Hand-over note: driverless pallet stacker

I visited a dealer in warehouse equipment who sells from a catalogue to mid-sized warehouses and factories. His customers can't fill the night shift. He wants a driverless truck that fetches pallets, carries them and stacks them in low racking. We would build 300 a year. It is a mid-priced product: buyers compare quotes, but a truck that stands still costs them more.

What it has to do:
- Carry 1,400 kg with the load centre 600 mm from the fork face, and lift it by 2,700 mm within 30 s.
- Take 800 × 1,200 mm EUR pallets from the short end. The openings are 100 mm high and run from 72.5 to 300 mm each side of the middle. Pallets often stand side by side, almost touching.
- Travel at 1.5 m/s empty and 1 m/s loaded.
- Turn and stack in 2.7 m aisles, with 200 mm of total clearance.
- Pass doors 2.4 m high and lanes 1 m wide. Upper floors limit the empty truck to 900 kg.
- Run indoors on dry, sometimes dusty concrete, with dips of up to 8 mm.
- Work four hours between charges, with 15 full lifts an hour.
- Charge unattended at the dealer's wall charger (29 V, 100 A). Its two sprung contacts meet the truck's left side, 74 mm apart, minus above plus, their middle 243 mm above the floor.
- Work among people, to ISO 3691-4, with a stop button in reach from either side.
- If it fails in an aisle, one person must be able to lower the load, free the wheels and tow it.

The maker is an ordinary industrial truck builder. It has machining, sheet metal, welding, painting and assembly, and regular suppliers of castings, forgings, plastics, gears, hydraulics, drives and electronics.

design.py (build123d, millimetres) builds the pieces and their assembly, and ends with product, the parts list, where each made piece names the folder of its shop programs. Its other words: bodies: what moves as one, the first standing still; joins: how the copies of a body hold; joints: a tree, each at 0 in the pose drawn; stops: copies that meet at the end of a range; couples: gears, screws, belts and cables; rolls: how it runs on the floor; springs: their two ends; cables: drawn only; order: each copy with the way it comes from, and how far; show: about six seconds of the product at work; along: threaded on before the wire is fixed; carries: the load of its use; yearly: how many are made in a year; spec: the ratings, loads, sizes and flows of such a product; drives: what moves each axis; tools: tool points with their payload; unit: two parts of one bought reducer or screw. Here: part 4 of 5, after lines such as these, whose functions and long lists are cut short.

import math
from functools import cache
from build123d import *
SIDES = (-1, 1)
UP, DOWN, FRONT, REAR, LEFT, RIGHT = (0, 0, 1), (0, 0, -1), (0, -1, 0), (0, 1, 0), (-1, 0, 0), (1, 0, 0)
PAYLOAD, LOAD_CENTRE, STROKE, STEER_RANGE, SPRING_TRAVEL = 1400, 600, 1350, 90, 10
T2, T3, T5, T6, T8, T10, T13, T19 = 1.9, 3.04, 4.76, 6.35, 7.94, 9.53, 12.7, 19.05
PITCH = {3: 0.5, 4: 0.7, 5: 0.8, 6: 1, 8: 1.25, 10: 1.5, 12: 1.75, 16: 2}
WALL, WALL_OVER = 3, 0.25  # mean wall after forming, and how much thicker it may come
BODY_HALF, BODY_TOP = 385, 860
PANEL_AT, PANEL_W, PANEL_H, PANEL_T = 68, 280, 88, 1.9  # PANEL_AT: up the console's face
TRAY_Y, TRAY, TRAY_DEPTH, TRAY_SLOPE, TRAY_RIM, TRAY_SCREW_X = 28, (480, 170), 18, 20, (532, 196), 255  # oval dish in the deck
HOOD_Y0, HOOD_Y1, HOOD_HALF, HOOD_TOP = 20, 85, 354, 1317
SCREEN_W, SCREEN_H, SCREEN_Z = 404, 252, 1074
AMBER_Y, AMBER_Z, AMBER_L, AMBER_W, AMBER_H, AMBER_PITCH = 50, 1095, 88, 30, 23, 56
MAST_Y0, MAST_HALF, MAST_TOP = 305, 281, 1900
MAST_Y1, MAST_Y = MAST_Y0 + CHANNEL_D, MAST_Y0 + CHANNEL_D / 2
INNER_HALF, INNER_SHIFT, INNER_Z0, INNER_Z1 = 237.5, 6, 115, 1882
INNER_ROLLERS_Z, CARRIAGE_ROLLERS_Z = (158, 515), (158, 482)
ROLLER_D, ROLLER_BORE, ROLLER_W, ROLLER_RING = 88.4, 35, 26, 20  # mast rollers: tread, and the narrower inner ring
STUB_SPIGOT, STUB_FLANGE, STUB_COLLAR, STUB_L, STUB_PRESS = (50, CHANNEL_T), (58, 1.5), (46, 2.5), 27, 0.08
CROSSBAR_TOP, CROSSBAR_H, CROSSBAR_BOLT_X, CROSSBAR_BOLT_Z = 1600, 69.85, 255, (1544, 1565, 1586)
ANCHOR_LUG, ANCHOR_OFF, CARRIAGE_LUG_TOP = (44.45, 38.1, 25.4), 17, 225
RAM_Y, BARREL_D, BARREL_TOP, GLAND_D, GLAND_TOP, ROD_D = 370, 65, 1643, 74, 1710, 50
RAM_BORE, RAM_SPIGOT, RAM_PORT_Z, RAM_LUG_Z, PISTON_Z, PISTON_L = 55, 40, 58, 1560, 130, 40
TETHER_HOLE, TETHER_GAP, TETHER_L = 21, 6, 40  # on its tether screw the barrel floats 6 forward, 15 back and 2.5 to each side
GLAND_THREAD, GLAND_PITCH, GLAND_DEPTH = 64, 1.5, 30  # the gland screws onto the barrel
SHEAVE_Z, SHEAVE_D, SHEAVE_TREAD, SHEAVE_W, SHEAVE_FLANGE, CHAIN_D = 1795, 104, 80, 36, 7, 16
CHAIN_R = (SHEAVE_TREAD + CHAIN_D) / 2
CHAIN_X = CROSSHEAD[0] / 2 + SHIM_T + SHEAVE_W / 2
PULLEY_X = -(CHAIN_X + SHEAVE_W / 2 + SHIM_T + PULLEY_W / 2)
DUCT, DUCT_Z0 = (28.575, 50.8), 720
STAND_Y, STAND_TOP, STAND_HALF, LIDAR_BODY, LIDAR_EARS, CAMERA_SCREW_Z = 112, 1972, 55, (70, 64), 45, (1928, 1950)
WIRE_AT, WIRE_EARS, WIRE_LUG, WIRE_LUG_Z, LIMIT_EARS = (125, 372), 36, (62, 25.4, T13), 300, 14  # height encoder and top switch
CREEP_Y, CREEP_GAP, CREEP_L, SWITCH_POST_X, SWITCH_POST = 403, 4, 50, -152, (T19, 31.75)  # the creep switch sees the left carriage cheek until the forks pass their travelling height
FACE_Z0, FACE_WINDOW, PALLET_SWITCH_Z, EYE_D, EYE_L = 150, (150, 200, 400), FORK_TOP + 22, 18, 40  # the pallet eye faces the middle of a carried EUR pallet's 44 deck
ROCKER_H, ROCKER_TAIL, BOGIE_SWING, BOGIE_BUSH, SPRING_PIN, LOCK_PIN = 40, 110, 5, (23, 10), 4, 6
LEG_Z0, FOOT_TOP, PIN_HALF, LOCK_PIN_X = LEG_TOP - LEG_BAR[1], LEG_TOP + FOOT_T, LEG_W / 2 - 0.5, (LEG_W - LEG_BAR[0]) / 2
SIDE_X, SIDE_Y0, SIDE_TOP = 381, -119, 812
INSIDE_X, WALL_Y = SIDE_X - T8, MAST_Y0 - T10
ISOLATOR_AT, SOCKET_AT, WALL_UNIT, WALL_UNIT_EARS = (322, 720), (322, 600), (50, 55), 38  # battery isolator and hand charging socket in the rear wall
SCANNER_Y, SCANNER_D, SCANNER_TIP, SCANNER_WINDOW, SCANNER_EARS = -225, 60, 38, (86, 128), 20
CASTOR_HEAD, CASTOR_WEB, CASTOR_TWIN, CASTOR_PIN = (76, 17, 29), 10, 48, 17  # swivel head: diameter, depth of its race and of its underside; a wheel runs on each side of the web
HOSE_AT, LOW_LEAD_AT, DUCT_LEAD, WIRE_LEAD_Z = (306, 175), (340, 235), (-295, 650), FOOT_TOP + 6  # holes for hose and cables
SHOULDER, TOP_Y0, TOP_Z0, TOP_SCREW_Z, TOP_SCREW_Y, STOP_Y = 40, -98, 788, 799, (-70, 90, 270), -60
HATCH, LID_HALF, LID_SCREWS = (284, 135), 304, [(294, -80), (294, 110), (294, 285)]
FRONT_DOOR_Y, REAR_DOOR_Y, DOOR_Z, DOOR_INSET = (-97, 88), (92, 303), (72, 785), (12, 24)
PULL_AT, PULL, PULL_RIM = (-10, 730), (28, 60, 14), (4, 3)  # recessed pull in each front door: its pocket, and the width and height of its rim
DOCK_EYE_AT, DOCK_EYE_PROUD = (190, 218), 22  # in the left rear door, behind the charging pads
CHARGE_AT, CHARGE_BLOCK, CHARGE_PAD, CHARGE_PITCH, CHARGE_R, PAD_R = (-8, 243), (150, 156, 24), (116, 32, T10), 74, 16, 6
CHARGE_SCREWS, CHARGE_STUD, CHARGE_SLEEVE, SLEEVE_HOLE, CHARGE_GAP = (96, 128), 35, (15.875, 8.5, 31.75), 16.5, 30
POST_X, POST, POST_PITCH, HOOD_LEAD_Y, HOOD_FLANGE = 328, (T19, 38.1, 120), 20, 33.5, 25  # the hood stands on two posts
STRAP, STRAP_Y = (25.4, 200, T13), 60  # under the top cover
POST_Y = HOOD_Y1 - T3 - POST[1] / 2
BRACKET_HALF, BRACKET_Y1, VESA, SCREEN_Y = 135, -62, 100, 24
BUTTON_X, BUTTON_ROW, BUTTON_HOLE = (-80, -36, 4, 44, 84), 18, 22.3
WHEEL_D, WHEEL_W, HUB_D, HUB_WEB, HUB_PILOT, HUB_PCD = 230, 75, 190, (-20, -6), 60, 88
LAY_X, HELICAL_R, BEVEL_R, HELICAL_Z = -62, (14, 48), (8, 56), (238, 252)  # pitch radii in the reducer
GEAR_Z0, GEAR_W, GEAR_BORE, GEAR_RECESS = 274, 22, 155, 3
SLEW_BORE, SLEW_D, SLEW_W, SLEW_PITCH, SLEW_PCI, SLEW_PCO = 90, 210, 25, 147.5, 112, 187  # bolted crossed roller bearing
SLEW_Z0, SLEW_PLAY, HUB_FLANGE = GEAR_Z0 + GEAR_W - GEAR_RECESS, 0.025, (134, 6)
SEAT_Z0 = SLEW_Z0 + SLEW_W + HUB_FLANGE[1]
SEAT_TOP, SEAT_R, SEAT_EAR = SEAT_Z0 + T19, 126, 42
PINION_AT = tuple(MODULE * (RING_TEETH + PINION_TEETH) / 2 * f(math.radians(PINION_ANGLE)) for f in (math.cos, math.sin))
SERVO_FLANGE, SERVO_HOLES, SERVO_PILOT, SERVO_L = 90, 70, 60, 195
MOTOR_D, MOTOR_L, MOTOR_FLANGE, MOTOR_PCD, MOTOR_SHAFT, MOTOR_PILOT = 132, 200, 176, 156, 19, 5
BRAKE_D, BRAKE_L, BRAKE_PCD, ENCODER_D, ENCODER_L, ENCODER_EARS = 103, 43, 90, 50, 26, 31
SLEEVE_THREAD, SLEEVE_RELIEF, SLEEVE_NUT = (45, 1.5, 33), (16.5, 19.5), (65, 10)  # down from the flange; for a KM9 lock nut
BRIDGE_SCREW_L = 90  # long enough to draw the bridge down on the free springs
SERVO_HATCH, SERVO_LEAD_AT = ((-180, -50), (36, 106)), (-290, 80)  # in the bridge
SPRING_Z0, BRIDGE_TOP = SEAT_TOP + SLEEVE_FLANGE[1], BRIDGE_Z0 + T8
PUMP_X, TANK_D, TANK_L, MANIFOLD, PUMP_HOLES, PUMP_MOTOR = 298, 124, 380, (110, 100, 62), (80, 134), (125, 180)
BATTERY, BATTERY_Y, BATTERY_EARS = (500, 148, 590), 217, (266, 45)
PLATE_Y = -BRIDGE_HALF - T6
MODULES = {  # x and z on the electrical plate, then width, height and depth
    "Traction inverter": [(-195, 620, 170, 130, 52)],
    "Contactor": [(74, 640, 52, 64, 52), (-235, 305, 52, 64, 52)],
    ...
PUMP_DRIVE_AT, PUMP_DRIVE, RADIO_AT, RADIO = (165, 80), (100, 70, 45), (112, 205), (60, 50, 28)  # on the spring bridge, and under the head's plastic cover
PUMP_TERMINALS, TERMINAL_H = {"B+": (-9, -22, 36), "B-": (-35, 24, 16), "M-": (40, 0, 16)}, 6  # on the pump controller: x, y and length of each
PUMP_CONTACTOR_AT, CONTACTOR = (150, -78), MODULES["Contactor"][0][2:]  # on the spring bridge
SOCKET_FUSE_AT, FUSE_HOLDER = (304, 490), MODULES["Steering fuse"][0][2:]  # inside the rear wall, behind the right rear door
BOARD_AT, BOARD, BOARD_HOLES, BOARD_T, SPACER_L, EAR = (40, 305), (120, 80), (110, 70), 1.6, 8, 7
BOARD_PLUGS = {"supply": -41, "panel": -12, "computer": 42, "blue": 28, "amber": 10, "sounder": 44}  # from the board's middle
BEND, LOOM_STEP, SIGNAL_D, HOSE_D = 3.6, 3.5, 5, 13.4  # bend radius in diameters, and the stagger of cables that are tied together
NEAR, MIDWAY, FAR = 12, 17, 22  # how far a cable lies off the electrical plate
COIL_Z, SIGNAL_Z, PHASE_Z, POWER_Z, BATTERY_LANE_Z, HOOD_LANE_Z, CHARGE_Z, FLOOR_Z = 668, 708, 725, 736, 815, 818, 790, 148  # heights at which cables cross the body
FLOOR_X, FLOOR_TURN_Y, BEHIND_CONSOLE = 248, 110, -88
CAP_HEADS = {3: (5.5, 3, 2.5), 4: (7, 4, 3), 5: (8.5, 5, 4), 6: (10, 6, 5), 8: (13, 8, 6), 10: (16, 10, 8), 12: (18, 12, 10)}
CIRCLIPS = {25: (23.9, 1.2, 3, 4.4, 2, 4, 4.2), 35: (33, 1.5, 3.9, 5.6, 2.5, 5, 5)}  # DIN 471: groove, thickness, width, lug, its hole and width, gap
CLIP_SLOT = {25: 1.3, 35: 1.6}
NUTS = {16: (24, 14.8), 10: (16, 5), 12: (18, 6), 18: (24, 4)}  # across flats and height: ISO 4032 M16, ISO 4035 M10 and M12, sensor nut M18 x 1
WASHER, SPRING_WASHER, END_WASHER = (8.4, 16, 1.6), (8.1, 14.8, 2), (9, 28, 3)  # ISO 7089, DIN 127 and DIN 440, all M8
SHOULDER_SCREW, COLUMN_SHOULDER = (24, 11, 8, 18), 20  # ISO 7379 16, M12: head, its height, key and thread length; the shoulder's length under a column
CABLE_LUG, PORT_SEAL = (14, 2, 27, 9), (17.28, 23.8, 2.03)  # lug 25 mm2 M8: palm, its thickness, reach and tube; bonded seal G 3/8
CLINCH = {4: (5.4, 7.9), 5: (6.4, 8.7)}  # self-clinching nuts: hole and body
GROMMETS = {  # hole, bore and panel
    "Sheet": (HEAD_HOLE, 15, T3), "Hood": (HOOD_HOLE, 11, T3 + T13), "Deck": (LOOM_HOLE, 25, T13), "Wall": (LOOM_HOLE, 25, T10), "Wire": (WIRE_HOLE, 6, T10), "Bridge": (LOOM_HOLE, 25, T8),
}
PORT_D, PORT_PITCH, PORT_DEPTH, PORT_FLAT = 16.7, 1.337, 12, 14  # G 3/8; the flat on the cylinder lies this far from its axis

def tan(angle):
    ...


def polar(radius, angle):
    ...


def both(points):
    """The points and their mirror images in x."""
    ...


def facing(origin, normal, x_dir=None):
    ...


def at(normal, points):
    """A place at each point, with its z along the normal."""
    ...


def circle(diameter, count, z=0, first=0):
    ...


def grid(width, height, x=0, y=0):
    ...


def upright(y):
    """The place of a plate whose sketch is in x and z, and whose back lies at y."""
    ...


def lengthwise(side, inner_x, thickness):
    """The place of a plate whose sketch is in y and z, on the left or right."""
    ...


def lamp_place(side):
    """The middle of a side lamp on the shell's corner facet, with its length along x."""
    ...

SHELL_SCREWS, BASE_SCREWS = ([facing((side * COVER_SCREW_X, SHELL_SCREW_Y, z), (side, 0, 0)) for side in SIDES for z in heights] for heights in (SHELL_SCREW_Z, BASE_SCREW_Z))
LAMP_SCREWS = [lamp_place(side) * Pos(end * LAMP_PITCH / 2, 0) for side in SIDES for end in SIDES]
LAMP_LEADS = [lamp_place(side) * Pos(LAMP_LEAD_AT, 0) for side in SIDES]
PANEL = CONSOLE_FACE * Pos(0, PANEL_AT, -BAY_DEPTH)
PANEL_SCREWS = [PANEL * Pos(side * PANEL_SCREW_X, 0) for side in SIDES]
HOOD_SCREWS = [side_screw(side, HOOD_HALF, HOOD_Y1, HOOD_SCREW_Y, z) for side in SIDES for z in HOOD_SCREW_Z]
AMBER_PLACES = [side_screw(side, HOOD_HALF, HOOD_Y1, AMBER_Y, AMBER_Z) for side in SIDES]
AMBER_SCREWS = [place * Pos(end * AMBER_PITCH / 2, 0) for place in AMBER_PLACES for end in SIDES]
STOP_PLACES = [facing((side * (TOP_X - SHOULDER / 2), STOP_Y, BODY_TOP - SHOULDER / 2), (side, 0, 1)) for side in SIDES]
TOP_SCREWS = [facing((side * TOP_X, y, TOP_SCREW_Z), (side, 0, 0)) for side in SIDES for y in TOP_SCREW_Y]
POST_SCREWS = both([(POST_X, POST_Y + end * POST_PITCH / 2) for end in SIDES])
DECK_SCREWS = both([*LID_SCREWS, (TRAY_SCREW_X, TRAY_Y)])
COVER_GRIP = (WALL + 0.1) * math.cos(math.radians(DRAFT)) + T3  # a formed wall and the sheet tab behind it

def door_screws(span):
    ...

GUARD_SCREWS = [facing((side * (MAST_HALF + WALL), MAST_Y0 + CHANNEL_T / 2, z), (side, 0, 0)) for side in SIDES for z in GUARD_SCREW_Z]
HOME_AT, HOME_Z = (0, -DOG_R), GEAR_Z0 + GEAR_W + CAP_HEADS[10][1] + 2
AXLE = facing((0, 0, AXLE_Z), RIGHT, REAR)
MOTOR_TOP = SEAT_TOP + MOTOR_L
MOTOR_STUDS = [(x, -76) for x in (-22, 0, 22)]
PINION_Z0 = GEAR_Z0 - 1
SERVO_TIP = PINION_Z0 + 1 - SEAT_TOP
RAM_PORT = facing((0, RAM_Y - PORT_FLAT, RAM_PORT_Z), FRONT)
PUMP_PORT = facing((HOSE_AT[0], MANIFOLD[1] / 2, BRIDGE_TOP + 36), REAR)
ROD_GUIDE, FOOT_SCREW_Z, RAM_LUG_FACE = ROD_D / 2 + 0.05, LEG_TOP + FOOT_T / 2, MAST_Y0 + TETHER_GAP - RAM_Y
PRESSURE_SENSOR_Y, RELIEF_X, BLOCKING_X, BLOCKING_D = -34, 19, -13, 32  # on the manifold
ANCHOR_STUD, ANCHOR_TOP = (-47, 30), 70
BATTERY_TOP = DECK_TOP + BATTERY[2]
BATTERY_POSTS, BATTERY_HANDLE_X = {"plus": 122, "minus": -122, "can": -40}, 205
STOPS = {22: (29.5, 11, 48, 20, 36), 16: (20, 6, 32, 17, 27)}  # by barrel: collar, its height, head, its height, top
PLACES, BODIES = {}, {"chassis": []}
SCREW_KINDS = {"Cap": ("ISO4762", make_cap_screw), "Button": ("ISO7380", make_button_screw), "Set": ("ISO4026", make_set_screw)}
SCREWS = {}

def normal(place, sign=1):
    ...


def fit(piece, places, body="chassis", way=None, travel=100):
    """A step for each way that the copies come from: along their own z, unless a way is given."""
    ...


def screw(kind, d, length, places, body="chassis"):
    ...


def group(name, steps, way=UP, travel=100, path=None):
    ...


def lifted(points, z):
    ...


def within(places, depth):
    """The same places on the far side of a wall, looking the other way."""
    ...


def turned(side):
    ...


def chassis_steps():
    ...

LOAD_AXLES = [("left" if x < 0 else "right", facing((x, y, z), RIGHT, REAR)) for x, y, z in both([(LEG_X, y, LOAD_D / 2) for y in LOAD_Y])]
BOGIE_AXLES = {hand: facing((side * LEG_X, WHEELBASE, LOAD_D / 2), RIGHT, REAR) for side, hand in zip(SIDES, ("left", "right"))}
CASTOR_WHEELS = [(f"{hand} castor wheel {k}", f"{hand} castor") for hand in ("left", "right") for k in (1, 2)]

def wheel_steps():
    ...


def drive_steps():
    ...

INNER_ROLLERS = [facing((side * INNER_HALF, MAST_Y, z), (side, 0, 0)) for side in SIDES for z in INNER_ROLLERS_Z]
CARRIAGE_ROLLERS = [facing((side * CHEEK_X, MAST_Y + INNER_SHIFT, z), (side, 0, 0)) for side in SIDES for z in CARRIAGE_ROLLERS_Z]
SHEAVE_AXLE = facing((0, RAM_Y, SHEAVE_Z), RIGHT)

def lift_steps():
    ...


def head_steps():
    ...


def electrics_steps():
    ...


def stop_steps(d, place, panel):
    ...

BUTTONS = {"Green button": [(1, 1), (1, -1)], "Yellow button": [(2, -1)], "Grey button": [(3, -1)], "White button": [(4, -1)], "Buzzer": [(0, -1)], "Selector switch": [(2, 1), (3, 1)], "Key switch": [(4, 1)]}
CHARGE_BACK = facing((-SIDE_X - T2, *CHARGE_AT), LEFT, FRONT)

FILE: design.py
DOCK_HOLE = facing((-SIDE_X - T2, *DOCK_EYE_AT), LEFT, FRONT)
DOCK_EYE = DOCK_HOLE * Pos(0, 0, DOCK_EYE_PROUD)
CHARGE_PAD_Z = CHARGE_BLOCK[2] + 1 - CHARGE_PAD[2]
CHARGE_POLES = [CHARGE_BACK * Pos(0, row * CHARGE_PITCH / 2, CHARGE_PAD_Z) * Rot(180, 0, 0) * turned(-row) for row in SIDES]  # on the back of each pad: plus below, minus above


def charge_steps():
    steps = fit("Charge block", [CHARGE_BACK]) + fit("Charge pad", [CHARGE_BACK * Pos(0, row * CHARGE_PITCH / 2, CHARGE_PAD_Z) for row in SIDES])
    studs, stack = [CHARGE_BACK * Pos(*p) for p in grid(2 * CHARGE_STUD, CHARGE_PITCH)], 0
    steps += fit("Terminal washer", within(studs, 0), travel=15) + screw("Cap", 8, 25, within(studs, WASHER[2])) + fit("Charge door", [lengthwise(-1, SIDE_X, T2)], way=RIGHT)
    steps += screw("Cap", 6, 16, within([CHARGE_BACK * Pos(*p) for p in grid(*CHARGE_SCREWS)], T2))
    for piece, thickness in (("Charge sleeve", CHARGE_SLEEVE[2]), ("Cable lug", CABLE_LUG[1]), ("Terminal washer", WASHER[2]), ("Spring washer", SPRING_WASHER[2])):
        steps += fit(piece, [pole * Pos(0, 0, stack) for pole in CHARGE_POLES], travel=30)
        stack += thickness
    return steps + screw("Cap", 8, 45, [pole * Pos(0, 0, stack) for pole in CHARGE_POLES])


def cover_steps():
    strap_z = BODY_TOP - T3 - STRAP[2]
    top = fit("Top cover", [(0, 0, 0)]) + fit("Clinch nut 5", at(DOWN, lifted(DECK_SCREWS, BODY_TOP - T3)), travel=15)
    top += fit("Console bracket", [(0, 0, 0)], way=DOWN) + fit("Clinch nut 5", within(PANEL_SCREWS, WALL + T3), travel=15) + fit("Hood strap", both([(POST_X, STRAP_Y, strap_z)]), way=DOWN)
    for place in STOP_PLACES:
        top += stop_steps(16, place, T3)
    frame = fit("Hood back", [(0, 0, 0)]) + fit("Clinch nut 5", within(HOOD_SCREWS, COVER_GRIP), travel=15) + fit("Hood post", both([(POST_X, POST_Y, BODY_TOP)]), way=FRONT)
    top += fit("Hood grommet", both([(POST_X, HOOD_LEAD_Y, BODY_TOP)]), travel=30) + fit("Deck lid", [(0, 0, BODY_TOP)])
    top += fit("Deck tray", [(0, TRAY_Y, BODY_TOP + T2)]) + screw("Button", 5, 12, both([(TRAY_SCREW_X, TRAY_Y, BODY_TOP + T2 + WALL + WALL_OVER)]))
    top += group("hood frame", frame) + screw("Cap", 8, 30, at(DOWN, lifted(POST_SCREWS, strap_z)))
    top += fit("Screen", [Pos(0, 0, SCREEN_Z) * upright(HOOD_Y1 - T3)]) + screw("Cap", 4, 10, at(REAR, [(x, HOOD_Y1, z) for x, z in grid(VESA, VESA, 0, SCREEN_Z)]))
    hood = fit("Hood", [(0, 0, 0)]) + fit("Amber lamp", AMBER_PLACES) + fit("Tapping screw 2.9", within(AMBER_SCREWS, WALL), travel=20)
    top += group("hood", hood, FRONT) + screw("Button", 5, 10, HOOD_SCREWS) + screw("Button", 5, 8, lifted(both(LID_SCREWS), BODY_TOP + T2))
    steps = group("top", top, path=[(0, 0, 130), (0, -620, 0)]) + screw("Button", 5, 10, TOP_SCREWS)
    steps += fit("Mast guard", [(0, 0, 0)], way=FRONT, travel=50) + screw("Button", 5, 12, GUARD_SCREWS) + fit("Console", [(0, 0, 0)], way=FRONT, travel=160)
    panel, spot = fit("Button panel", [PANEL * Pos(0, 0, WALL_OVER)]), lambda column, row: PANEL * Pos(BUTTON_X[column], row * BUTTON_ROW, WALL_OVER + PANEL_T)
    for name, spots in BUTTONS.items():
        panel += fit(name, [spot(*p) for p in spots], travel=60) + fit("Button nut 22", within([spot(*p) for p in spots], PANEL_T), travel=45)
    steps += group("panel", panel + stop_steps(22, spot(0, 1), PANEL_T), normal(PANEL)) + fit("Panel screw", [place * Pos(0, 0, WALL_OVER + PANEL_T) for place in PANEL_SCREWS], travel=30)
    steps += fit("Base cover", [(0, 0, 0)], way=FRONT, travel=220) + screw("Button", 5, 10, BASE_SCREWS)
    shell = fit("Front shell", [(0, 0, 0)])
    for side in SIDES:
        shell += group(f"lamp {side + 2}", fit("Lamp lens", [lamp_place(side)]) + fit("LED board", [lamp_place(side)], way=normal(lamp_place(side), -1)), normal(lamp_place(side)))
    steps += group("shell", shell + fit("Tapping screw 2.2", within(LAMP_SCREWS, WALL), travel=20), FRONT, 220) + screw("Button", 5, 10, SHELL_SCREWS)
    steps += group("charge door", charge_steps(), LEFT) + fit("Front door", [lengthwise(1, SIDE_X, T2)])
    dock = group("docking eye", fit("Photo eye", [DOCK_EYE]) + fit("Lock nut 18", [DOCK_HOLE], travel=30), LEFT, 40) + fit("Lock nut 18", within([DOCK_HOLE], T2), travel=30)
    steps += group("docking door", fit("Docking door", [lengthwise(-1, SIDE_X, T2)]) + dock, LEFT) + fit("Rear door", [lengthwise(1, SIDE_X, T2)])
    for side in SIDES:
        steps += fit("Door pull", [facing((side * (SIDE_X + T2), *PULL_AT), (side, 0, 0), REAR)], travel=30)
        steps += screw("Button", 5, 10, at((side, 0, 0), [(side * (SIDE_X + T2), *p) for p in door_screws(FRONT_DOOR_Y) + door_screws(REAR_DOOR_Y)]))
    return steps


ORDER = chassis_steps() + wheel_steps() + drive_steps() + lift_steps() + head_steps() + electrics_steps() + cover_steps()


# Materials, bought units and joins

S355, S235, DC01, C45 = "structural steel S355", "mild steel S235", "steel DC01", "steel C45"
BLACK, GREY, WHITE, FORK_GREY = "#222328 paint", "#8a8c90 paint", "#e4e5e7 paint", "#55575c paint"
MADE = [
    (S355, BLACK, ["Main deck", "Rear wall", "Side frame", "Lug", "Mast foot", "Switch post", "Leg bar", "Leg tie", "Rest pad", "Bogie rocker", "Left outer channel", "Right outer channel", "Beam pad", "Crossbar", "Anchor lug",
                   "Left inner channel", "Right inner channel", "Inner top bar", "Inner tie", "Chain keeper", "Roller stub", "Beam gusset", "Drive seat", "Steering stop"]),
    (S355, FORK_GREY, ["Carriage face", "Fork top", "Fork side", "Carriage cheek", "Carriage cap", "Carriage bar", "Wire lug"]),
    (S235, FORK_GREY, ["Fork nose", "Fork conduit"]),
    (S235, BLACK, ["Upper stop tube", "Front skirt", "Slot roof", "Cable duct", "Bumper plate", "Spring bridge", "Beam", "Head plate", "Lidar stand"]),
    (S235, "zinc steel", ["Roller spacer", "Castor shim"]),
    (DC01, WHITE, ["Top cover", "Console bracket", "Hood back"]),
    (S235, WHITE, ["Hood post", "Hood strap"]),
    (DC01, GREY, ["Front door", "Rear door", "Charge door", "Docking door"]),
    (DC01, BLACK, ["Deck lid", "Button panel"]),
    (C45, "zinc steel", ["Crosshead", "Roller pin", "Bogie pin"]),
    (C45, "blackened steel", ["Sheave", "Guide sleeve", "Bearing hub"]),
    ("alloy steel 42CrMo4", "blackened steel", ["Sheave shaft", "Ring gear", "Steering pinion"]),
    ("hardened shaft steel", "ground steel", ["Guide column"]),
    ("spring steel", "blackened steel", ["Drive spring"]),
    ("aluminium 6061-T6", "aluminium", ["Electrical plate"]),
    ("copper", "copper", ["Charge pad"]),
    ("copper", "tin", ["Charge sleeve"]),
    ("phosphor bronze", "bronze", ["Thrust pad"]),
    ("acetal (POM)", "black plastic", ["Cable pulley"]),
    ("acetal (POM)", "#6fb52c plastic", ["Charge block"]),
    ("PC", "#2aa8ff plastic", ["Lamp lens"]),
    ("PC", "clear", ["Mast guard"]),
    ("ABS", "#e4e5e7 plastic", ["Front shell", "Hood", "Head cover"]),
    ("ABS", "#26272d plastic", ["Base cover", "Console", "Deck tray"]),
    ("FR4", "green", ["Interface board"]),
    ("FR4", "white", ["LED board"]),
]


def thread(d, pitch, places, z0, z1, male=False):
    places = [p if isinstance(p, Location) else Pos(*p) for p in places]
    return [{"male": male, "d": d, "pitch": pitch, "from": tuple((p * Pos(0, 0, z0)).position), "to": tuple((p * Pos(0, 0, z1)).position)} for p in places]


def taps(d, places, depth):
    return thread(d, PITCH[d], places, 0, -depth)


def unit(name, material, finish, grams, threads=None):
    return {"bought": name, "material": material, "finish": finish, "grams": grams, **({"threads": threads} if threads else {})}


REDUCER = "helical-bevel drive gearbox reducer 24:1, upright input, 1200 kg wheel load, oil filled"
WHEEL = "drive wheel 230 x 75, polyurethane bonded on a cast iron centre, five holes on 88, 1200 kg"
MOTOR = "AC traction motor 24 V 1.5 kW, 3000 rpm, 4.8 N m"
SERVO = "servo motor 24 V 400 W with PL d multiturn absolute encoder, two outputs, second shaft end with a 10 mm hexagon for a hand crank, and 40:1 planetary gearbox"
BRAKE = "fail-safe motor brake with hand release and encoder mount, 10 N m, 24 V coil, for a 19 shaft"
SLEW = "bolted crossed roller bearing 90 x 210 x 25, static 76.8 kN"
RAM = "hydraulic cylinder 50 x 1350, plunger type, single acting, 250 bar, with ball foot, ball end and hose-burst valve"
CASTOR = "twin-wheel swivel castor, top plate 135 x 110, two wheels 80 x 35 polyurethane, 500 kg"
ROLLER = "sealed mast roller bearing 35 x 88.4 x 26, full complement, static 40 kN"
LIDAR, SCANNER = "navigation lidar 24 V 10 W, 360 degrees", "safety laser scanner 24 V 5 W with switched fields"
ORIGIN = [(0, 0, 0)]
BARREL_22 = thread(22, 1.5, ORIGIN, -0.5, -16, True)
BOUGHT = {
    **{name: {"bought": f"{SCREW_KINDS[kind][0]} M{d}x{length}"} for name, (kind, d, length) in SCREWS.items()},
    **{f"Bearing 6204 {ring}": {"bought": "BEARING 6204"} for ring in ("inner", "outer")},
    **{f"Bearing 6305 {ring}": unit("ball bearing 6305-2RS, 25 x 62 x 17, static 11.6 kN", "bearing steel", "ground steel", grams) for ring, grams in (("inner", 70), ("outer", 160))},
    **{f"Circlip {d}": unit(f"shaft circlip DIN 471 {d} x {t}, groove {groove} x {CLIP_SLOT[d]}", "spring steel", "blackened steel", d / 10) | {"flexible": True} for d, (groove, t, *_) in CIRCLIPS.items()},
    **{f"{where} grommet": unit(f"push-in rubber grommet for a {hole} mm hole, {hole} x {bore}, {panel:.0f} mm panel", "rubber", "black rubber", hole / 8) for where, (hole, bore, panel) in GROMMETS.items()},
    "Lock nut 12": {"bought": "ISO4035 M12x1"},
    "Lock nut 18": unit("sensor lock nut M18 x 1", "brass", "nickel", 8, thread(EYE_D, 1, ORIGIN, 0, NUTS[EYE_D][1])),
    "Terminal washer": {"bought": "ISO7089 M8"},
    "Spring washer": unit("spring lock washer M8, DIN 127 B, 8.1 x 14.8 x 2", "spring steel", "zinc steel", 1.6),
    "End washer": unit("washer DIN 440 R, 9 x 28 x 3", "steel", "zinc steel", 13),
    **{name: unit(f"shoulder screw ISO 7379 16 x {length}, M12", "alloy steel", "blackened steel", grams, thread(12, PITCH[12], ORIGIN, -length, -length - SHOULDER_SCREW[3], True))
       for name, length, grams in (("Shoulder screw", COLUMN_SHOULDER, 80), ("Tether screw", TETHER_L, 112))},
    "Bridge screw": unit(f"socket cap screw M10 x {BRIDGE_SCREW_L}, fully threaded", "alloy steel", "blackened steel", 58, thread(10, PITCH[10], ORIGIN, 0, -BRIDGE_SCREW_L, True)),
    "Cable lug": unit("bare ring terminal 25 mm2, M8", "copper, tinned", "tin", 6.6),
    "Port seal": unit("bonded seal G 3/8, 17.28 x 23.8 x 2.03, nitrile, 400 bar", "steel", "zinc steel", 2.4),
    "Spring pin": unit("slotted spring pin ISO 8752 4 x 40, heavy duty", "spring steel", "blackened steel", 2.4),
    "Lock pin": unit("slotted spring pin ISO 8752 6 x 40, heavy duty", "spring steel", "blackened steel", 5.5),
    "Sleeve nut": unit("lock nut KM9, M45 x 1.5, 65 x 10", "steel", "zinc steel", 120, thread(*SLEEVE_THREAD[:2], ORIGIN, 0, SLEEVE_NUT[1])),
    "Rod screw nut": {"bought": "ISO4035 M12", "finish": "brass"},
    "Foot screw nut": {"bought": "ISO4035 M10"},
    "Panel screw": {"bought": "ISO7380 M5x12", "finish": "stainless steel"},
    **{f"Tapping screw {d}": {"bought": f"TAPPING {d}x9.5"} for d in (2.2, 2.9)},
    "Anchor nut": {"bought": "ISO4032 M16"},
    **{f"Clinch nut {d}": {"bought": f"CLINCH M{d}"} for d in CLINCH},
    "Roller shim": unit("spacer washer 20 x 28 x 2.5", "steel", "zinc steel", 6),
    "Sheave shim": unit("support washer 25 x 33 x 2", "steel", "zinc steel", 6),
    "Board spacer": unit("spacer sleeve 3.2 x 6 x 8", "pa6", "white plastic", 0.2),
    "Door pull": unit("snap-in recessed pull for an opening of 28 x 60 in 2 mm sheet", "pa6", "black plastic", 9),
    "Guide bush": unit("wrapped composite bush 25.4 x 28.6 x 25.4", "steel, bronze and PTFE", "bronze", 26),
    "Bogie bush": unit("wrapped composite bush 20 x 23 x 10", "steel, bronze and PTFE", "bronze", 8),
    "Load roller": unit("polyurethane load wheel 80 x 70 on a steel core, seats for 6204, 600 kg", "polyurethane on steel", "#c8621e plastic", 850),
    "Wheel centre": unit(WHEEL, "cast iron", "black paint", 6300),
    "Drive tyre": unit(WHEEL, "polyurethane", "#c8621e plastic", 1200),
    "Castor plate": unit(CASTOR, "steel", "zinc steel", 1250),
    "Castor fork": unit(CASTOR, "steel", "zinc steel", 800),
    "Castor wheel": unit(CASTOR, "polyurethane on cast iron", "#c8621e plastic", 550),
    "Mast roller inner": unit(ROLLER, "bearing steel", "ground steel", 230),
    "Mast roller tyre": unit(ROLLER, "bearing steel", "ground steel", 780),
    "Safety edge": unit("contact safety edge, 30 round, 8k2 end resistor", "rubber EPDM", "black rubber", 900),
    "Reducer housing": unit(REDUCER, "cast iron", "#4a4d52 paint", 12500, taps(8, circle(SLEW_PCO, 12, GEAR_Z0), 17)),
    "Reducer input": unit(REDUCER, "hardened steel", "ground steel", 380),
    "Reducer lay shaft": unit(REDUCER, "hardened steel", "ground steel", 920),
    "Reducer output": unit(REDUCER, "hardened steel", "ground steel", 3000, taps(12, circle(HUB_PCD, 5, HUB_WEB[0]), 20)),
    "Traction motor stator": unit(MOTOR, "steel", "aluminium", 11000, taps(5, circle(BRAKE_PCD, 3, MOTOR_L, 90), 10)),
    "Traction motor rotor": unit(MOTOR, "steel", "ground steel", 4200),
    "Brake body": unit(BRAKE, "steel", "zinc steel", 1360, taps(3, both([(ENCODER_EARS, 0, BRAKE_L)]), 8)),
    "Brake disc": unit(BRAKE, "steel", "blackened steel", 145),
    "Wheel encoder": unit("hollow-shaft safety encoder 1024 lines, PL d, two outputs, 24 V", "aluminium", "black plastic", 160),
    "Steering servo": unit(SERVO, "aluminium", "black paint", 3400),
    "Steering servo shaft": unit(SERVO, "steel", "ground steel", 300, taps(8, at(DOWN, [(0, 0, SERVO_TIP)]), 20)),
    "Steering bearing outer": unit(SLEW, "bearing steel", "ground steel", 3000),
    "Steering bearing inner": unit(SLEW, "bearing steel", "ground steel", 1900, taps(8, circle(SLEW_PCI, 12, SLEW_W), SLEW_W)),
    "Steering home switch": unit("inductive safety sensor M12 x 1, PL d, 24 V", "brass", "nickel", 25, thread(12, 1, ORIGIN, -0.5, -47, True)),
    "Photo eye": unit("diffuse photoelectric sensor M18 x 1, 24 V", "brass", "nickel", 45, thread(EYE_D, 1, ORIGIN, -0.5, 8 - EYE_L, True)),
    "Height encoder": unit("draw-wire safety encoder 3000 mm, two channels, PL d, 24 V", "aluminium", "aluminium", 450),
    "Creep switch": unit("inductive safety sensor M18 x 1, range 8, PL d, 24 V", "brass", "nickel", 55, thread(EYE_D, 1, ORIGIN, -0.5, 8 - CREEP_L, True)),
    "Lead tensioner": unit("sprung cable tensioner with clamp, 30 N, 40 mm of travel", "steel", "zinc steel", 110),
    "Top switch": unit("inductive block sensor, 8 mm, 24 V", "pbt", "black plastic", 40),
    "Cylinder barrel": unit(RAM, "steel", BLACK, 13300, taps(12, at(FRONT, [(0, RAM_LUG_FACE, RAM_LUG_Z)]), 22) + thread(PORT_D, PORT_PITCH, [Pos(0, -RAM_Y, 0) * RAM_PORT], 0, -PORT_DEPTH - 4)
                            + thread(GLAND_THREAD, GLAND_PITCH, ORIGIN, BARREL_TOP + GLAND_DEPTH, BARREL_TOP, True)),
    "Cylinder gland": unit(RAM, "steel", "zinc steel", 950, thread(GLAND_THREAD, GLAND_PITCH, ORIGIN, BARREL_TOP, BARREL_TOP + GLAND_DEPTH + 3)),
    "Cylinder rod": unit(RAM, "steel, hard chromed", "chrome", 25000),
    "Hose fitting": unit("hydraulic hose fitting G 3/8, DN6", "steel", "zinc steel", 60, thread(PORT_D, PORT_PITCH, ORIGIN, 0, -PORT_DEPTH, True)),
    "Power unit": unit("hydraulic power unit 24 V 3 kW, 6.5 l/min, 210 bar, 4 l tank with filler and breather, check and relief valves, proportional lowering valve, "
                       "normally closed 24 V 18 W blocking valve in series with it, hand lowering knob and pressure sensor", "steel", "#4a4d52 paint", 20300,
                       thread(PORT_D, PORT_PITCH, [Pos(-PUMP_X, 0, -BRIDGE_TOP) * PUMP_PORT], 0, -PORT_DEPTH - 4)),
    "Chain anchor": unit("leaf chain anchor M16 with pin, for LH0844", "alloy steel", "blackened steel", 250, thread(16, 2, ORIGIN, *ANCHOR_STUD, True)),
    "Battery": unit("LiFePO4 battery 25.6 V 200 Ah in a steel case, with protection, balancing, thermistors and a 200 A fuse in its plus terminal", "steel", "#3a4a5e paint", 65000),
    "Battery isolator": unit("battery isolator switch 250 A, 48 V, lockable", "pa6", "#e3202a plastic", 280),
    "Charging socket": unit("two-pole charging socket 80 A with cap and a pilot contact that the plug opens", "pa6", "black plastic", 180),
    "Socket fuse": unit("fuse holder with 50 A fuse", "pbt", "black plastic", 35),
    "Pump controller": unit("pump motor speed controller 24 V 200 A, terminals B+, B- and M-, with freewheel diodes, proportional valve driver and precharge, CANopen", "aluminium", "aluminium", 700),
    "Steering fuse": unit("fuse holder with 40 A fuse", "pbt", "black plastic", 35),
    "Radio": unit("Wi-Fi client with two aerials inside, powered over Ethernet, 3 W", "abs", "grey plastic", 90),
    "Traction inverter": unit("traction inverter 24 V 180 A, CANopen, safe torque off, precharge from its key input", "aluminium", "aluminium", 1500),
    **{name: unit("DC contactor 250 A, 24 V coil with suppressor, mirror contact", "pa6", "black plastic", 430) for name in ("Contactor", "Pump contactor")},
    "Main fuse": unit("fuse holder with 175 A main fuse, 125 A charge fuse and 15 A control fuse", "pbt", "black plastic", 160),
    "Converter": unit("isolated DC converter 24 V to 24 V 240 W, remote on and off", "aluminium", "aluminium", 500),
    "Steering drive": unit("servo drive 24 V 50 A peak, CANopen, safe torque off", "aluminium", "black paint", 380),
    "Safety controller": unit("two-channel safety controller 24 V with speed and position monitor for three encoders, and contactor, valve, brake and torque-off outputs", "pc", "yellow plastic", 560),
    "Navigation computer": unit("fanless navigation computer 24 V 40 W, Ethernet and CAN", "aluminium", "#4a4d52 paint", 1600),
    "Network switch": unit("Ethernet switch 24 V, 6 W and 40 W of power over Ethernet for four ports", "aluminium", "#2f4f7f paint", 260),

    "Sounder": unit("voice sounder 24 V 3 W", "abs", "black plastic", 90),
    "Screen": unit("15.6 inch touch panel 24 V 20 W, VESA 100", "aluminium", "#101012 plastic", 3800, taps(4, at(DOWN, lifted(grid(VESA, VESA), 0)), 10)),
    "Camera": unit("depth camera 24 V 4 W", "aluminium", "#101012 plastic", 130, taps(4, at(DOWN, [(0, z, 0) for z in CAMERA_SCREW_Z]), 10)),
    "Lidar body": unit(LIDAR, "aluminium", "black paint", 450),
    "Lidar window": unit(LIDAR, "pc", "#d8202c plastic", 100),
    "Lidar cap": unit(LIDAR, "pc", "black plastic", 20),
    "Obstacle lidar": unit("obstacle lidar 24 V 4 W", "pc", "#5a3420 plastic", 110),
    "Scanner body": unit(SCANNER, "aluminium", "black paint", 200, taps(6, at(DOWN, both([(SCANNER_EARS, 0, 0)])), 14)),
    "Scanner window": unit(SCANNER, "pc", "#d8202c plastic", 50),
    "Amber lamp": unit("LED marker lamp 24 V 1 W, amber", "pc", "#e2601a plastic", 45),
    **{f"{colour} button": unit("push button 22 mm, momentary, 1 NO", "pc", f"{shade} plastic", 28, BARREL_22) for colour, shade in (("Green", "#5fd02c"), ("Yellow", "#ece23a"), ("Grey", "#8a8c90"), ("White", "white"))},
    "Buzzer": unit("panel buzzer 22 mm, 24 V", "pc", "#4a1418 plastic", 22, BARREL_22),
    "Selector switch": unit("selector switch 22 mm, 2 positions, 1 NO", "pa6", "black plastic", 32, BARREL_22),
    "Key switch": unit("key selector switch 22 mm, 2 positions, 1 NO", "pa6", "black plastic", 45, BARREL_22),
    **{f"Stop button {d} body": unit(f"emergency stop button {d} mm, twist release, 2 NC", "pa6", "black plastic", 1.5 * d, thread(d, pitch, ORIGIN, -0.5, -16, True)) for d, pitch in ((16, 1), (22, 1.5))},
    **{f"Stop button {d} head": unit(f"emergency stop button {d} mm, twist release, 2 NC", "pa6", "#e3202a plastic", 0.6 * d) for d in STOPS},
    **{f"Button nut {d}": unit(f"panel ring nut M{d} x {pitch}", "pa6", "grey plastic", 3, thread(d, pitch, ORIGIN, 0, 6)) for d, pitch in ((16, 1), (22, 1.5))},
}


def every(piece):
    return [f"{piece}-{k + 1}" for k in range(len(PLACES[piece]))]


def joined(how, firsts, seconds):
    """Copies in pairs; a single name on either side goes with all on the other."""
    firsts, seconds = ([names] if isinstance(names, str) else names for names in (firsts, seconds))
    count = max(len(firsts), len(seconds))
    return [[firsts[k * len(firsts) // count], seconds[k * len(seconds) // count], how] for k in range(count)]


OUTER, INNER = ([f"{hand} {mast} channel-1" for hand in ("Left", "Right")] for mast in ("outer", "inner"))
LUGS, STUBS, LEG_BARS, LEG_TIES = every("Lug"), every("Roller stub"), every("Leg bar"), every("Leg tie")
WELDS = [  # MAG fillet welds; the roller stubs have full-penetration groove welds from behind, and the console bracket is spot welded
    ("Main deck-1", ["Front skirt-1", "Slot roof-1", "Rear wall-1", *every("Side frame"), *LUGS[:2]]), ("Rear wall-1", [*every("Side frame"), "Mast foot-1", *LEG_BARS, *LEG_TIES[:2], *OUTER]),
    (every("Side frame"), LUGS[2:10]), ("Front skirt-1", LUGS[10:]), ("Mast foot-1", [*LEG_BARS, *LEG_TIES[:2], *OUTER, "Switch post-1"]), (OUTER, every("Beam pad")), (OUTER[0], "Cable duct-1"),
    (LEG_BARS, LEG_TIES[:2]), (LEG_BARS, LEG_TIES[2:]), (LEG_TIES[:2], every("Rest pad")), ("Inner top bar-1", every("Chain keeper")),
    ("Spring bridge-1", every("Upper stop tube")), (INNER, "Inner top bar-1"), (INNER, "Inner tie-1"), (INNER, STUBS[:4]), ("Crossbar-1", every("Anchor lug")[2:]),
    ("Carriage face-1", [*every("Fork side"), *every("Carriage cheek"), "Carriage cap-1", "Carriage bar-1"]), (every("Fork top"), every("Fork side")), (every("Fork top"), every("Fork nose")),
    (every("Fork top"), every("Carriage cheek")), (every("Fork top"), every("Fork conduit")), ("Carriage cheek-2", "Wire lug-1"),
    (every("Fork side"), every("Fork nose")), ("Carriage cap-1", every("Fork side") + every("Carriage cheek")), ("Carriage bar-1", every("Fork side")[::2] + every("Anchor lug")[:2]), (every("Carriage cheek"), STUBS[4:]),
    ("Beam-1", [*every("Beam gusset"), "Head plate-1"]), ("Head plate-1", "Lidar stand-1"), ("Top cover-1", ["Console bracket-1", *every("Hood strap")]), ("Hood back-1", every("Hood post")),
    ("Drive seat-1", every("Steering stop")),
]
CLINCHED = every("Clinch nut 5")
PRESSED = [
    (every("Load roller"), every("Bearing 6204 outer")), (every("Sheave"), every("Bearing 6305 outer")), (every("Bogie rocker"), every("Bogie bush")),
    *[(every("Bogie rocker")[k], every("Spring pin")[2 * k:2 * k + 2]) for k in range(4)], (LEG_BARS[1::2], every("Lock pin")),
    (every("Guide sleeve"), every("Guide bush")[:2]), (every("Guide sleeve"), every("Guide bush")[2:]),
    ("Head plate-1", CLINCHED[:2] + every("Clinch nut 4")), ("Top cover-1", CLINCHED[2:10]), ("Console bracket-1", CLINCHED[10:12]), ("Hood back-1", CLINCHED[12:]),
]
JOINS = [j for pair in WELDS for j in joined("weld", *pair)] + [j for pair in PRESSED for j in joined("press", *pair)]
JOINS += joined("glue", "Bumper plate-1", "Safety edge-1")
GROMMET_PANELS = {"Sheet": ["Slot roof-1", "Beam-1", "Beam-1"], "Hood": every("Hood strap"), "Deck": "Main deck-1", "Wall": "Rear wall-1", "Wire": "Rear wall-1", "Bridge": "Spring bridge-1"}
JOINS += [j for where, panels in GROMMET_PANELS.items() for j in joined("snap", every(f"{where} grommet"), panels)]
JOINS += joined("snap", every("Door pull"), ["Charge door-1", "Front door-1"]) + joined("snap", every("Circlip 25"), "Sheave shaft-1") + joined("snap", every("Circlip 35"), STUBS)


def hinge(name, on, place, **more):
    return {"name": name, "type": "hinge", "on": on, "moves": name, "at": tuple(place.position), "axis": normal(place), **more}


def slide(name, on, moves, point, span):
    return {"name": name, "type": "slide", "on": on, "moves": moves, "at": point, "axis": UP, "range": span}


JOINTS = [
    slide("suspension", "chassis", "seat", (0, 0, SEAT_Z0), (-SPRING_TRAVEL, SPRING_TRAVEL)),  # below 0 the wheel follows a dip in the floor
    hinge("steering", "seat", Pos(0, 0, SLEW_Z0), moves="swivel", range=(-STEER_RANGE, STEER_RANGE)),
    hinge("traction", "swivel", AXLE, moves="wheel"),
    hinge("lay shaft", "swivel", Pos(LAY_X, 0, HELICAL_Z[0])),
    hinge("rotor", "seat", Pos(0, 0, SEAT_TOP)),
    hinge("pinion", "seat", Pos(*PINION_AT, PINION_Z0)),
    slide("lift", "chassis", "inner mast", (0, RAM_Y, GLAND_TOP), (0, STROKE)),
    slide("forks", "inner mast", "carriage", (0, MAST_Y + INNER_SHIFT, CARRIAGE_ROLLERS_Z[0]), (0, STROKE)),
    *[hinge(name, "inner mast", SHEAVE_AXLE * Pos(0, 0, x)) for name, x in (("left sheave", -CHAIN_X), ("right sheave", CHAIN_X), ("pulley", PULLEY_X))],
    *[hinge(f"{body} roller {k}", body, place * Pos(0, 0, STUB_COLLAR[1] + ROLLER_W / 2)) for body, places in (("inner mast", INNER_ROLLERS), ("carriage", CARRIAGE_ROLLERS)) for k, place in enumerate(places, 1)],
    *[hinge(f"{hand} bogie", "chassis", pivot, range=(-BOGIE_SWING, BOGIE_SWING)) for hand, pivot in BOGIE_AXLES.items()],
    *[hinge(f"load roller {k}", f"{hand} bogie", axle) for k, (hand, axle) in enumerate(LOAD_AXLES, 1)],
    *[hinge(f"{hand} castor", "chassis", place * Pos(0, 0, -CASTOR_HEAD[1])) for hand, place in zip(("left", "right"), PLACES["Castor plate"])],
    *[hinge(wheel, castor, place) for (wheel, castor), place in zip(CASTOR_WHEELS, PLACES["Castor wheel"])],
]


# Chains, hose and harness. Red and black leads of 7, 10 and 12, those to the steering drive and the motor phases are single cores; all other leads are sheathed, with two cores or more.


def lead(d, colour, *way):
    """A cable with a bend at each corner. The way lists points, moves such as {"z": 700}, and the name of each body that takes it over."""
    body, corners = "chassis", []
    for step in way:
        if isinstance(step, str):
            body = step
        elif isinstance(step, dict):
            corners.append((body, Vector(*[step.get(axis, old) for axis, old in zip("xyz", corners[-1][1])])))
        else:
            corners.append((body, Vector(step)))
    runs = [(b - a).normalized() for (_, a), (_, b) in zip(corners, corners[1:])]
    points = [(*corners[0], runs[0])]
    for (body, corner), before, after in zip(corners[1:], runs, runs[1:]):
        back = BEND * d * tan(before.get_angle(after) / 2)
        for point, run in ((corner - before * back, before), (corner + after * back, after)):
            if (point - points[-1][1]).length > 1:
                points.append((body, point, run))
    if (corners[-1][1] - points[-1][1]).length < 1 and len(points) > 1:
        points.pop()
    return {"d": d, "finish": colour, "through": [[body, tuple(point), tuple(run)] for body, point, run in points + [(*corners[-1], runs[-1])]]}


def to(**coordinates):
    return coordinates


def plug(name, x, end, off=MIDWAY, copy=0):
    """A point on the upper (end 1) or lower (end -1) plug strip of a unit on the electrical plate."""
    z, height = (BOARD_AT[1], BOARD[1] - 24) if name == "Interface board" else MODULES[name][copy][1:4:2]
    return x, PLATE_Y - off, z + end * (height / 2 + 6)


def link(d, colour, upper, lower, x, off=NEAR):
    """A straight lead between two units, one above the other."""
    return lead(d, colour, plug(upper, x, -1, off), plug(lower, x, 1, off))


def on_board(name, side=1):
    return BOARD_AT[0] + side * BOARD_PLUGS[name]


def post(name, offset=0):
    return BATTERY_POSTS[name] + offset, BATTERY_Y, BATTERY_TOP + 24


def terminal(name, offset=0):
    x, y, _ = PUMP_TERMINALS[name]
    return PUMP_DRIVE_AT[0] + x + offset, PUMP_DRIVE_AT[1] + y, BRIDGE_TOP + PUMP_DRIVE[2] + TERMINAL_H


def on_contactor(x, y):
    """A point on top of the pump contactor."""
    return PUMP_CONTACTOR_AT[0] + x, PUMP_CONTACTOR_AT[1] + y, BRIDGE_TOP + CONTACTOR[2]


def hop(d, colour, start, z, end):
    """A lead that leaves and arrives upright, and crosses at this height."""
    return lead(d, colour, start, to(z=z), (*end[:2], z), end)


RED, BLACK_LEAD, ORANGE, GREY_LEAD, BLUE, YELLOW = (f"{colour} rubber" for colour in ("red", "black", "orange", "grey", "blue", "yellow"))
INVERTER, DRIVE, SAFETY, COMPUTER, SWITCH, INTERFACE = "Traction inverter", "Steering drive", "Safety controller", "Navigation computer", "Network switch", "Interface board"
PUMP_BOX_X, SERVO_SOCKET = PUMP_X - PUMP_MOTOR[0] / 2 - 36, (PINION_AT[0] - 44, PINION_AT[1] + 8, SEAT_TOP + SERVO_L - 45)


def over_sheave(x, start, lower):
    """From the crossbar up over the crosshead and down to the carriage."""
    top = [["inner mast", (x, RAM_Y + polar(CHAIN_R, a)[0], SHEAVE_Z + polar(CHAIN_R, a)[1]), (0, *polar(1, a - 90))] for a in (180, 135, 90, 45, 0)]
    return [["chassis", start, UP], *top, ["carriage", (x, RAM_Y + CHAIN_R, lower), DOWN]]


def lifting_gear():
    pin, nipple = ANCHOR_TOP - 12, Pos(0, 0, PORT_SEAL[2] + 30)
    chains = [{"d": CHAIN_D, "finish": "blackened steel", "through": over_sheave(x, (x, RAM_Y - CHAIN_R, CROSSBAR_TOP + pin), CARRIAGE_LUG_TOP + pin)} for x in (-CHAIN_X, CHAIN_X)]  # leaf chain LH0844
    hose = lead(HOSE_D, BLACK_LEAD, (PUMP_PORT * nipple).position, to(y=HOSE_AT[1]), to(z=RAM_PORT_Z), to(x=0), (RAM_PORT * nipple).position)
    return [*chains, hose, lead(1, "steel", (*WIRE_AT, FOOT_TOP + 72), "carriage", to(z=WIRE_LUG_Z - CAP_HEADS[6][1]))]


def power_cables():
    plus_lug, minus_lug = ((pole * Pos(CABLE_LUG[2], 0, CHARGE_SLEEVE[2] + CABLE_LUG[3] / 2)).position for pole in CHARGE_POLES)
    to_lane = lambda x: [to(z=POWER_Z), to(y=BEHIND_CONSOLE + 10), (x, 0, BATTERY_LANE_Z)]
    wall_back, fuse_top = MAST_Y0 - WALL_UNIT[1], lambda x: (SOCKET_FUSE_AT[0] + x, WALL_Y - MIDWAY, SOCKET_FUSE_AT[1] + FUSE_HOLDER[1] / 2 + 6)
    return [
        lead(12, RED, post("plus"), to(z=BATTERY_LANE_Z), to(x=ISOLATOR_AT[0], y=wall_back + 10), to(z=ISOLATOR_AT[1] + WALL_UNIT[0] / 2)),
        lead(12, RED, plug("Main fuse", 215, 1), *to_lane(215), to(y=120), to(x=ISOLATOR_AT[0], z=ISOLATOR_AT[1]), to(y=wall_back)),
        lead(12, RED, plug("Main fuse", 178, 1), to(z=POWER_Z), to(x=88), plug("Contactor", 88, 1)),
        lead(12, RED, plug("Contactor", 60, 1), to(z=POWER_Z), to(x=-128), plug(INVERTER, -128, 1)),
        hop(12, RED, plug("Contactor", 74, 1), POWER_Z, on_contactor(0, -14)),
        hop(12, RED, on_contactor(14, 16), COIL_Z, terminal("B+", 9)),
        lead(12, RED, terminal("B+", -9), to(z=POWER_Z), to(x=PUMP_BOX_X, y=10)),
        lead(12, BLACK_LEAD, plug(INVERTER, -250, 1), *to_lane(post("minus")[0]), to(y=BATTERY_Y), post("minus")),
        lead(12, BLACK_LEAD, post("minus", 18), to(z=BATTERY_LANE_Z - 22), to(y=terminal("B-")[1]), to(x=terminal("B-")[0]), terminal("B-")),
        lead(12, BLACK_LEAD, terminal("M-", 1), to(z=POWER_Z + 16), to(y=26)),
        *[lead(9, ORANGE, plug(INVERTER, -190 + 1.2 * x, 1), to(z=PHASE_Z), to(x=x, y=y), "seat", to(z=MOTOR_TOP - 12)) for x, y in MOTOR_STUDS],
        lead(10, RED, plus_lug, to(y=-88), to(x=-250), to(y=PLATE_Y - FAR), plug("Contactor", -250, -1, FAR, 1)),
        lead(10, RED, plug("Contactor", -232, -1, FAR, 1), to(z=188), to(y=FLOOR_TURN_Y), to(x=-345), to(y=BATTERY_Y), to(z=CHARGE_Z), to(y=90), to(x=182), to(y=30),
             (196, BEHIND_CONSOLE + 10, POWER_Z), to(y=PLATE_Y - MIDWAY), plug("Main fuse", 196, 1)),
        lead(10, BLACK_LEAD, minus_lug, to(y=75), to(x=-320, y=140), to(y=BATTERY_Y), to(z=CHARGE_Z), to(x=post("minus", -18)[0]), post("minus", -18)),
        lead(7, RED, (fuse_top(11)[0], wall_back, SOCKET_AT[1] - 8), to(y=wall_back - 30), to(z=fuse_top(11)[2] + 30), to(y=WALL_Y - MIDWAY), fuse_top(11)),
        lead(7, RED, fuse_top(-11), to(z=ISOLATOR_AT[1] - 56), to(y=wall_back - 40), to(x=ISOLATOR_AT[0] - 11, z=ISOLATOR_AT[1]), to(y=wall_back)),
        lead(7, BLACK_LEAD, (SOCKET_AT[0], wall_back, SOCKET_AT[1] + 10), to(y=190), to(x=288, z=700), to(z=CHARGE_Z), to(x=post("minus", 9)[0], y=BATTERY_Y + 10), to(z=post("minus")[2])),
        link(5, RED, INVERTER, "Steering fuse", -222), link(5, RED, "Steering fuse", DRIVE, -222), link(5, BLACK_LEAD, INVERTER, DRIVE, -252, MIDWAY),
        lead(9, ORANGE, plug(DRIVE, -262, 1, FAR), to(z=522), to(x=-330, z=590), to(z=PHASE_Z), to(y=-60), to(x=SERVO_LEAD_AT[0], y=-20), to(y=SERVO_LEAD_AT[1]), to(z=SERVO_SOCKET[2]), "seat", to(x=SERVO_SOCKET[0])),
    ]


def plate_cables():
    return [
        link(6, RED, "Main fuse", "Converter", 190), link(6, RED, "Converter", COMPUTER, 190), link(5, BLUE, INVERTER, DRIVE, -186),
        link(5, BLUE, COMPUTER, INTERFACE, on_board("computer")), link(5, GREY_LEAD, SAFETY, SWITCH, -85),
        lead(5, BLUE, plug(SAFETY, -14, -1, NEAR), to(z=374), to(x=on_board("supply"), z=356), plug(INTERFACE, on_board("supply"), 1, NEAR)),
        hop(5, BLACK_LEAD, plug("Converter", 145, -1, FAR), 528, plug(INVERTER, -125, -1, FAR)),
        hop(5, RED, plug("Converter", 165, -1, FAR), 516, plug(SAFETY, -16, 1, FAR)),
        hop(4.5, GREY_LEAD, plug(COMPUTER, 110, -1), 360, plug(SWITCH, -76, 1)),
        hop(5, BLUE, plug(INVERTER, -150, -1, NEAR), 516, plug(SAFETY, -105, 1, NEAR)),
        hop(4, GREY_LEAD, plug("Contactor", 74, -1), 565, plug(SAFETY, -24, 1)),
        hop(4, GREY_LEAD, plug("Contactor", -235, 1, copy=1), 364, plug(SAFETY, -102, -1)),
        hop(4, GREY_LEAD, plug("Sounder", 190, -1, NEAR), 246, plug(INTERFACE, on_board("sounder"), -1, NEAR)),
    ]


def body_cables():
    down = lambda x: [to(x=x), to(y=PLATE_Y - NEAR), plug(SAFETY, x, 1, NEAR)]
    tail = lambda place, depth: (place * Pos(0, 0, -depth)).position
    on_panel = lambda column, row: PANEL * Pos(BUTTON_X[column], row * BUTTON_ROW, PANEL_T)
    to_hood = lambda x, y: [to(z=770), to(y=BEHIND_CONSOLE), to(z=HOOD_LANE_Z), to(x=x, y=y - 50), to(y=y), to(z=BODY_TOP + POST[2] + 5), to(y=AMBER_Y, z=BODY_TOP + POST[2] + 45)]
    valve_x, pump_plug = PUMP_X - MANIFOLD[0] / 2 - 48, lambda x, y=PUMP_DRIVE_AT[1] - PUMP_DRIVE[1] / 2 - 6: (x, y, BRIDGE_TOP + MIDWAY)
    cables = [
        lead(5, GREY_LEAD, "seat", (0, 12, MOTOR_TOP + BRAKE_L + ENCODER_L), to(z=SIGNAL_Z + 3), "chassis", to(x=-268), to(y=PLATE_Y - MIDWAY), plug(INVERTER, -268, 1)),
        lead(4, GREY_LEAD, "seat", (-34, 28, MOTOR_TOP + BRAKE_L), to(z=SIGNAL_Z - 8), "chassis", *down(-34)[1:]),
        lead(4, GREY_LEAD, (valve_x, PRESSURE_SENSOR_Y, BRIDGE_TOP + 36), to(x=150), to(z=SIGNAL_Z + 8), *down(-54)),
        lead(4, GREY_LEAD, (valve_x, 0, BRIDGE_TOP + 36), to(x=175), pump_plug(150, 0), pump_plug(150)),
        lead(5, BLUE, pump_plug(130), pump_plug(130, 10), to(z=SIGNAL_Z + 9), *down(-63)),
        lead(4, YELLOW, (PUMP_X + BLOCKING_X, -MANIFOLD[1] / 2 - 36, BRIDGE_TOP + 36 + BLOCKING_D / 2), to(z=COIL_Z), to(y=-120), to(x=-28), to(z=SIGNAL_Z - 8), *down(-28)[1:]),
        lead(4, YELLOW, on_contactor(-18, -26), to(z=COIL_Z), to(x=-16), to(z=SIGNAL_Z - 8), *down(-16)[1:]),
        lead(5, YELLOW, "seat", (-10, -12, MOTOR_TOP + BRAKE_L + ENCODER_L), to(z=SIGNAL_Z), "chassis", *down(-72)),
        lead(5, YELLOW, "seat", Vector(SERVO_SOCKET) - (0, 8, 0), "chassis", to(x=SERVO_LEAD_AT[0]), to(z=SIGNAL_Z - 8), to(y=-30), *down(-88)),
        lead(4, YELLOW, "seat", (*HOME_AT, HOME_Z + 55), to(z=395), to(x=SERVO_LEAD_AT[0] - 7), "chassis", to(y=SERVO_LEAD_AT[1] - 7), to(z=SIGNAL_Z - 14), to(y=30), to(y=-40, z=SIGNAL_Z - 12), *down(-100)),
        *[lead(5, YELLOW, tail(place, 30.4), tail(place, 45), to(x=side * 250, y=STOP_Y - 22, z=SIGNAL_Z + 12), to(x=side * 200, y=STOP_Y, z=SIGNAL_Z), *down(x)) for side, place, x in zip(SIDES, STOP_PLACES, (-95, -44))],
        lead(5, YELLOW, tail(on_panel(0, 1), 41.8), tail(on_panel(0, 1), 126), to(z=SIGNAL_Z), *down(BUTTON_X[0])[1:]),
        lead(6, GREY_LEAD, plug(COMPUTER, 246, 1, FAR), to(z=528), to(x=312), *to_hood(POST_X - 2.2, HOOD_LEAD_Y), to(z=SCREEN_Z - 10), to(x=SCREEN_W / 2 - 15)),
    ]
    key = on_panel(*BUTTONS["Key switch"][0])
    cables.append(lead(4, GREY_LEAD, tail(key, 42), tail(key, 126), to(z=SIGNAL_Z - 8), to(x=137), to(y=PLATE_Y - NEAR), plug("Converter", 137, 1, NEAR)))
    for k, spot in enumerate(sorted(p for name, spots in BUTTONS.items() for p in spots if name != "Key switch")):
        x = on_board("panel") + 3.9 * (k - 4)
        cables.append(lead(4, GREY_LEAD, tail(on_panel(*spot), 42), tail(on_panel(*spot), 58), to(x=x, y=BEHIND_CONSOLE - 24), to(y=BEHIND_CONSOLE), to(z=SIGNAL_Z), to(y=PLATE_Y - NEAR), plug(INTERFACE, x, 1, NEAR)))
    for side, hole, amber in zip(SIDES, LAMP_LEADS, AMBER_PLACES):
        corner = tail(hole, 26)
        cables.append(lead(4, GREY_LEAD, plug(INTERFACE, on_board("blue", side), -1, NEAR), to(z=260), to(y=PLATE_Y - 4, z=236), to(x=corner.X, y=corner.Y), corner, hole.position))
        cables.append(lead(4, GREY_LEAD, plug(INTERFACE, on_board("amber", side), -1, NEAR), to(z=260), to(y=PLATE_Y - 4, z=226), to(x=side * 335), *to_hood(side * (POST_X + 3.2), HOOD_LEAD_Y), to(z=AMBER_Z), amber.position))
    return cables


def mast_loom(offset, start):
    """From the electrical plate along the deck, through the rear wall and up the duct."""
    a, b, c = offset
    return [start, to(z=FLOOR_Z + c), to(x=a - FLOOR_X), to(y=FLOOR_TURN_Y + b), to(x=DUCT_LEAD[0] + a), to(y=265 + b), to(z=DUCT_LEAD[1] + c), to(y=MAST_Y1 - DUCT[1] / 2 + b)]


def floor_loom(k, end):
    """From the hole beside the battery along the deck to the electrical plate."""
    o = k * LOOM_STEP
    return [to(z=FLOOR_Z + 10 + o), to(y=FLOOR_TURN_Y + o), to(x=FLOOR_X + o), to(y=end[1]), *([to(x=end[0])] if end[0] != FLOOR_X + o else []), end]
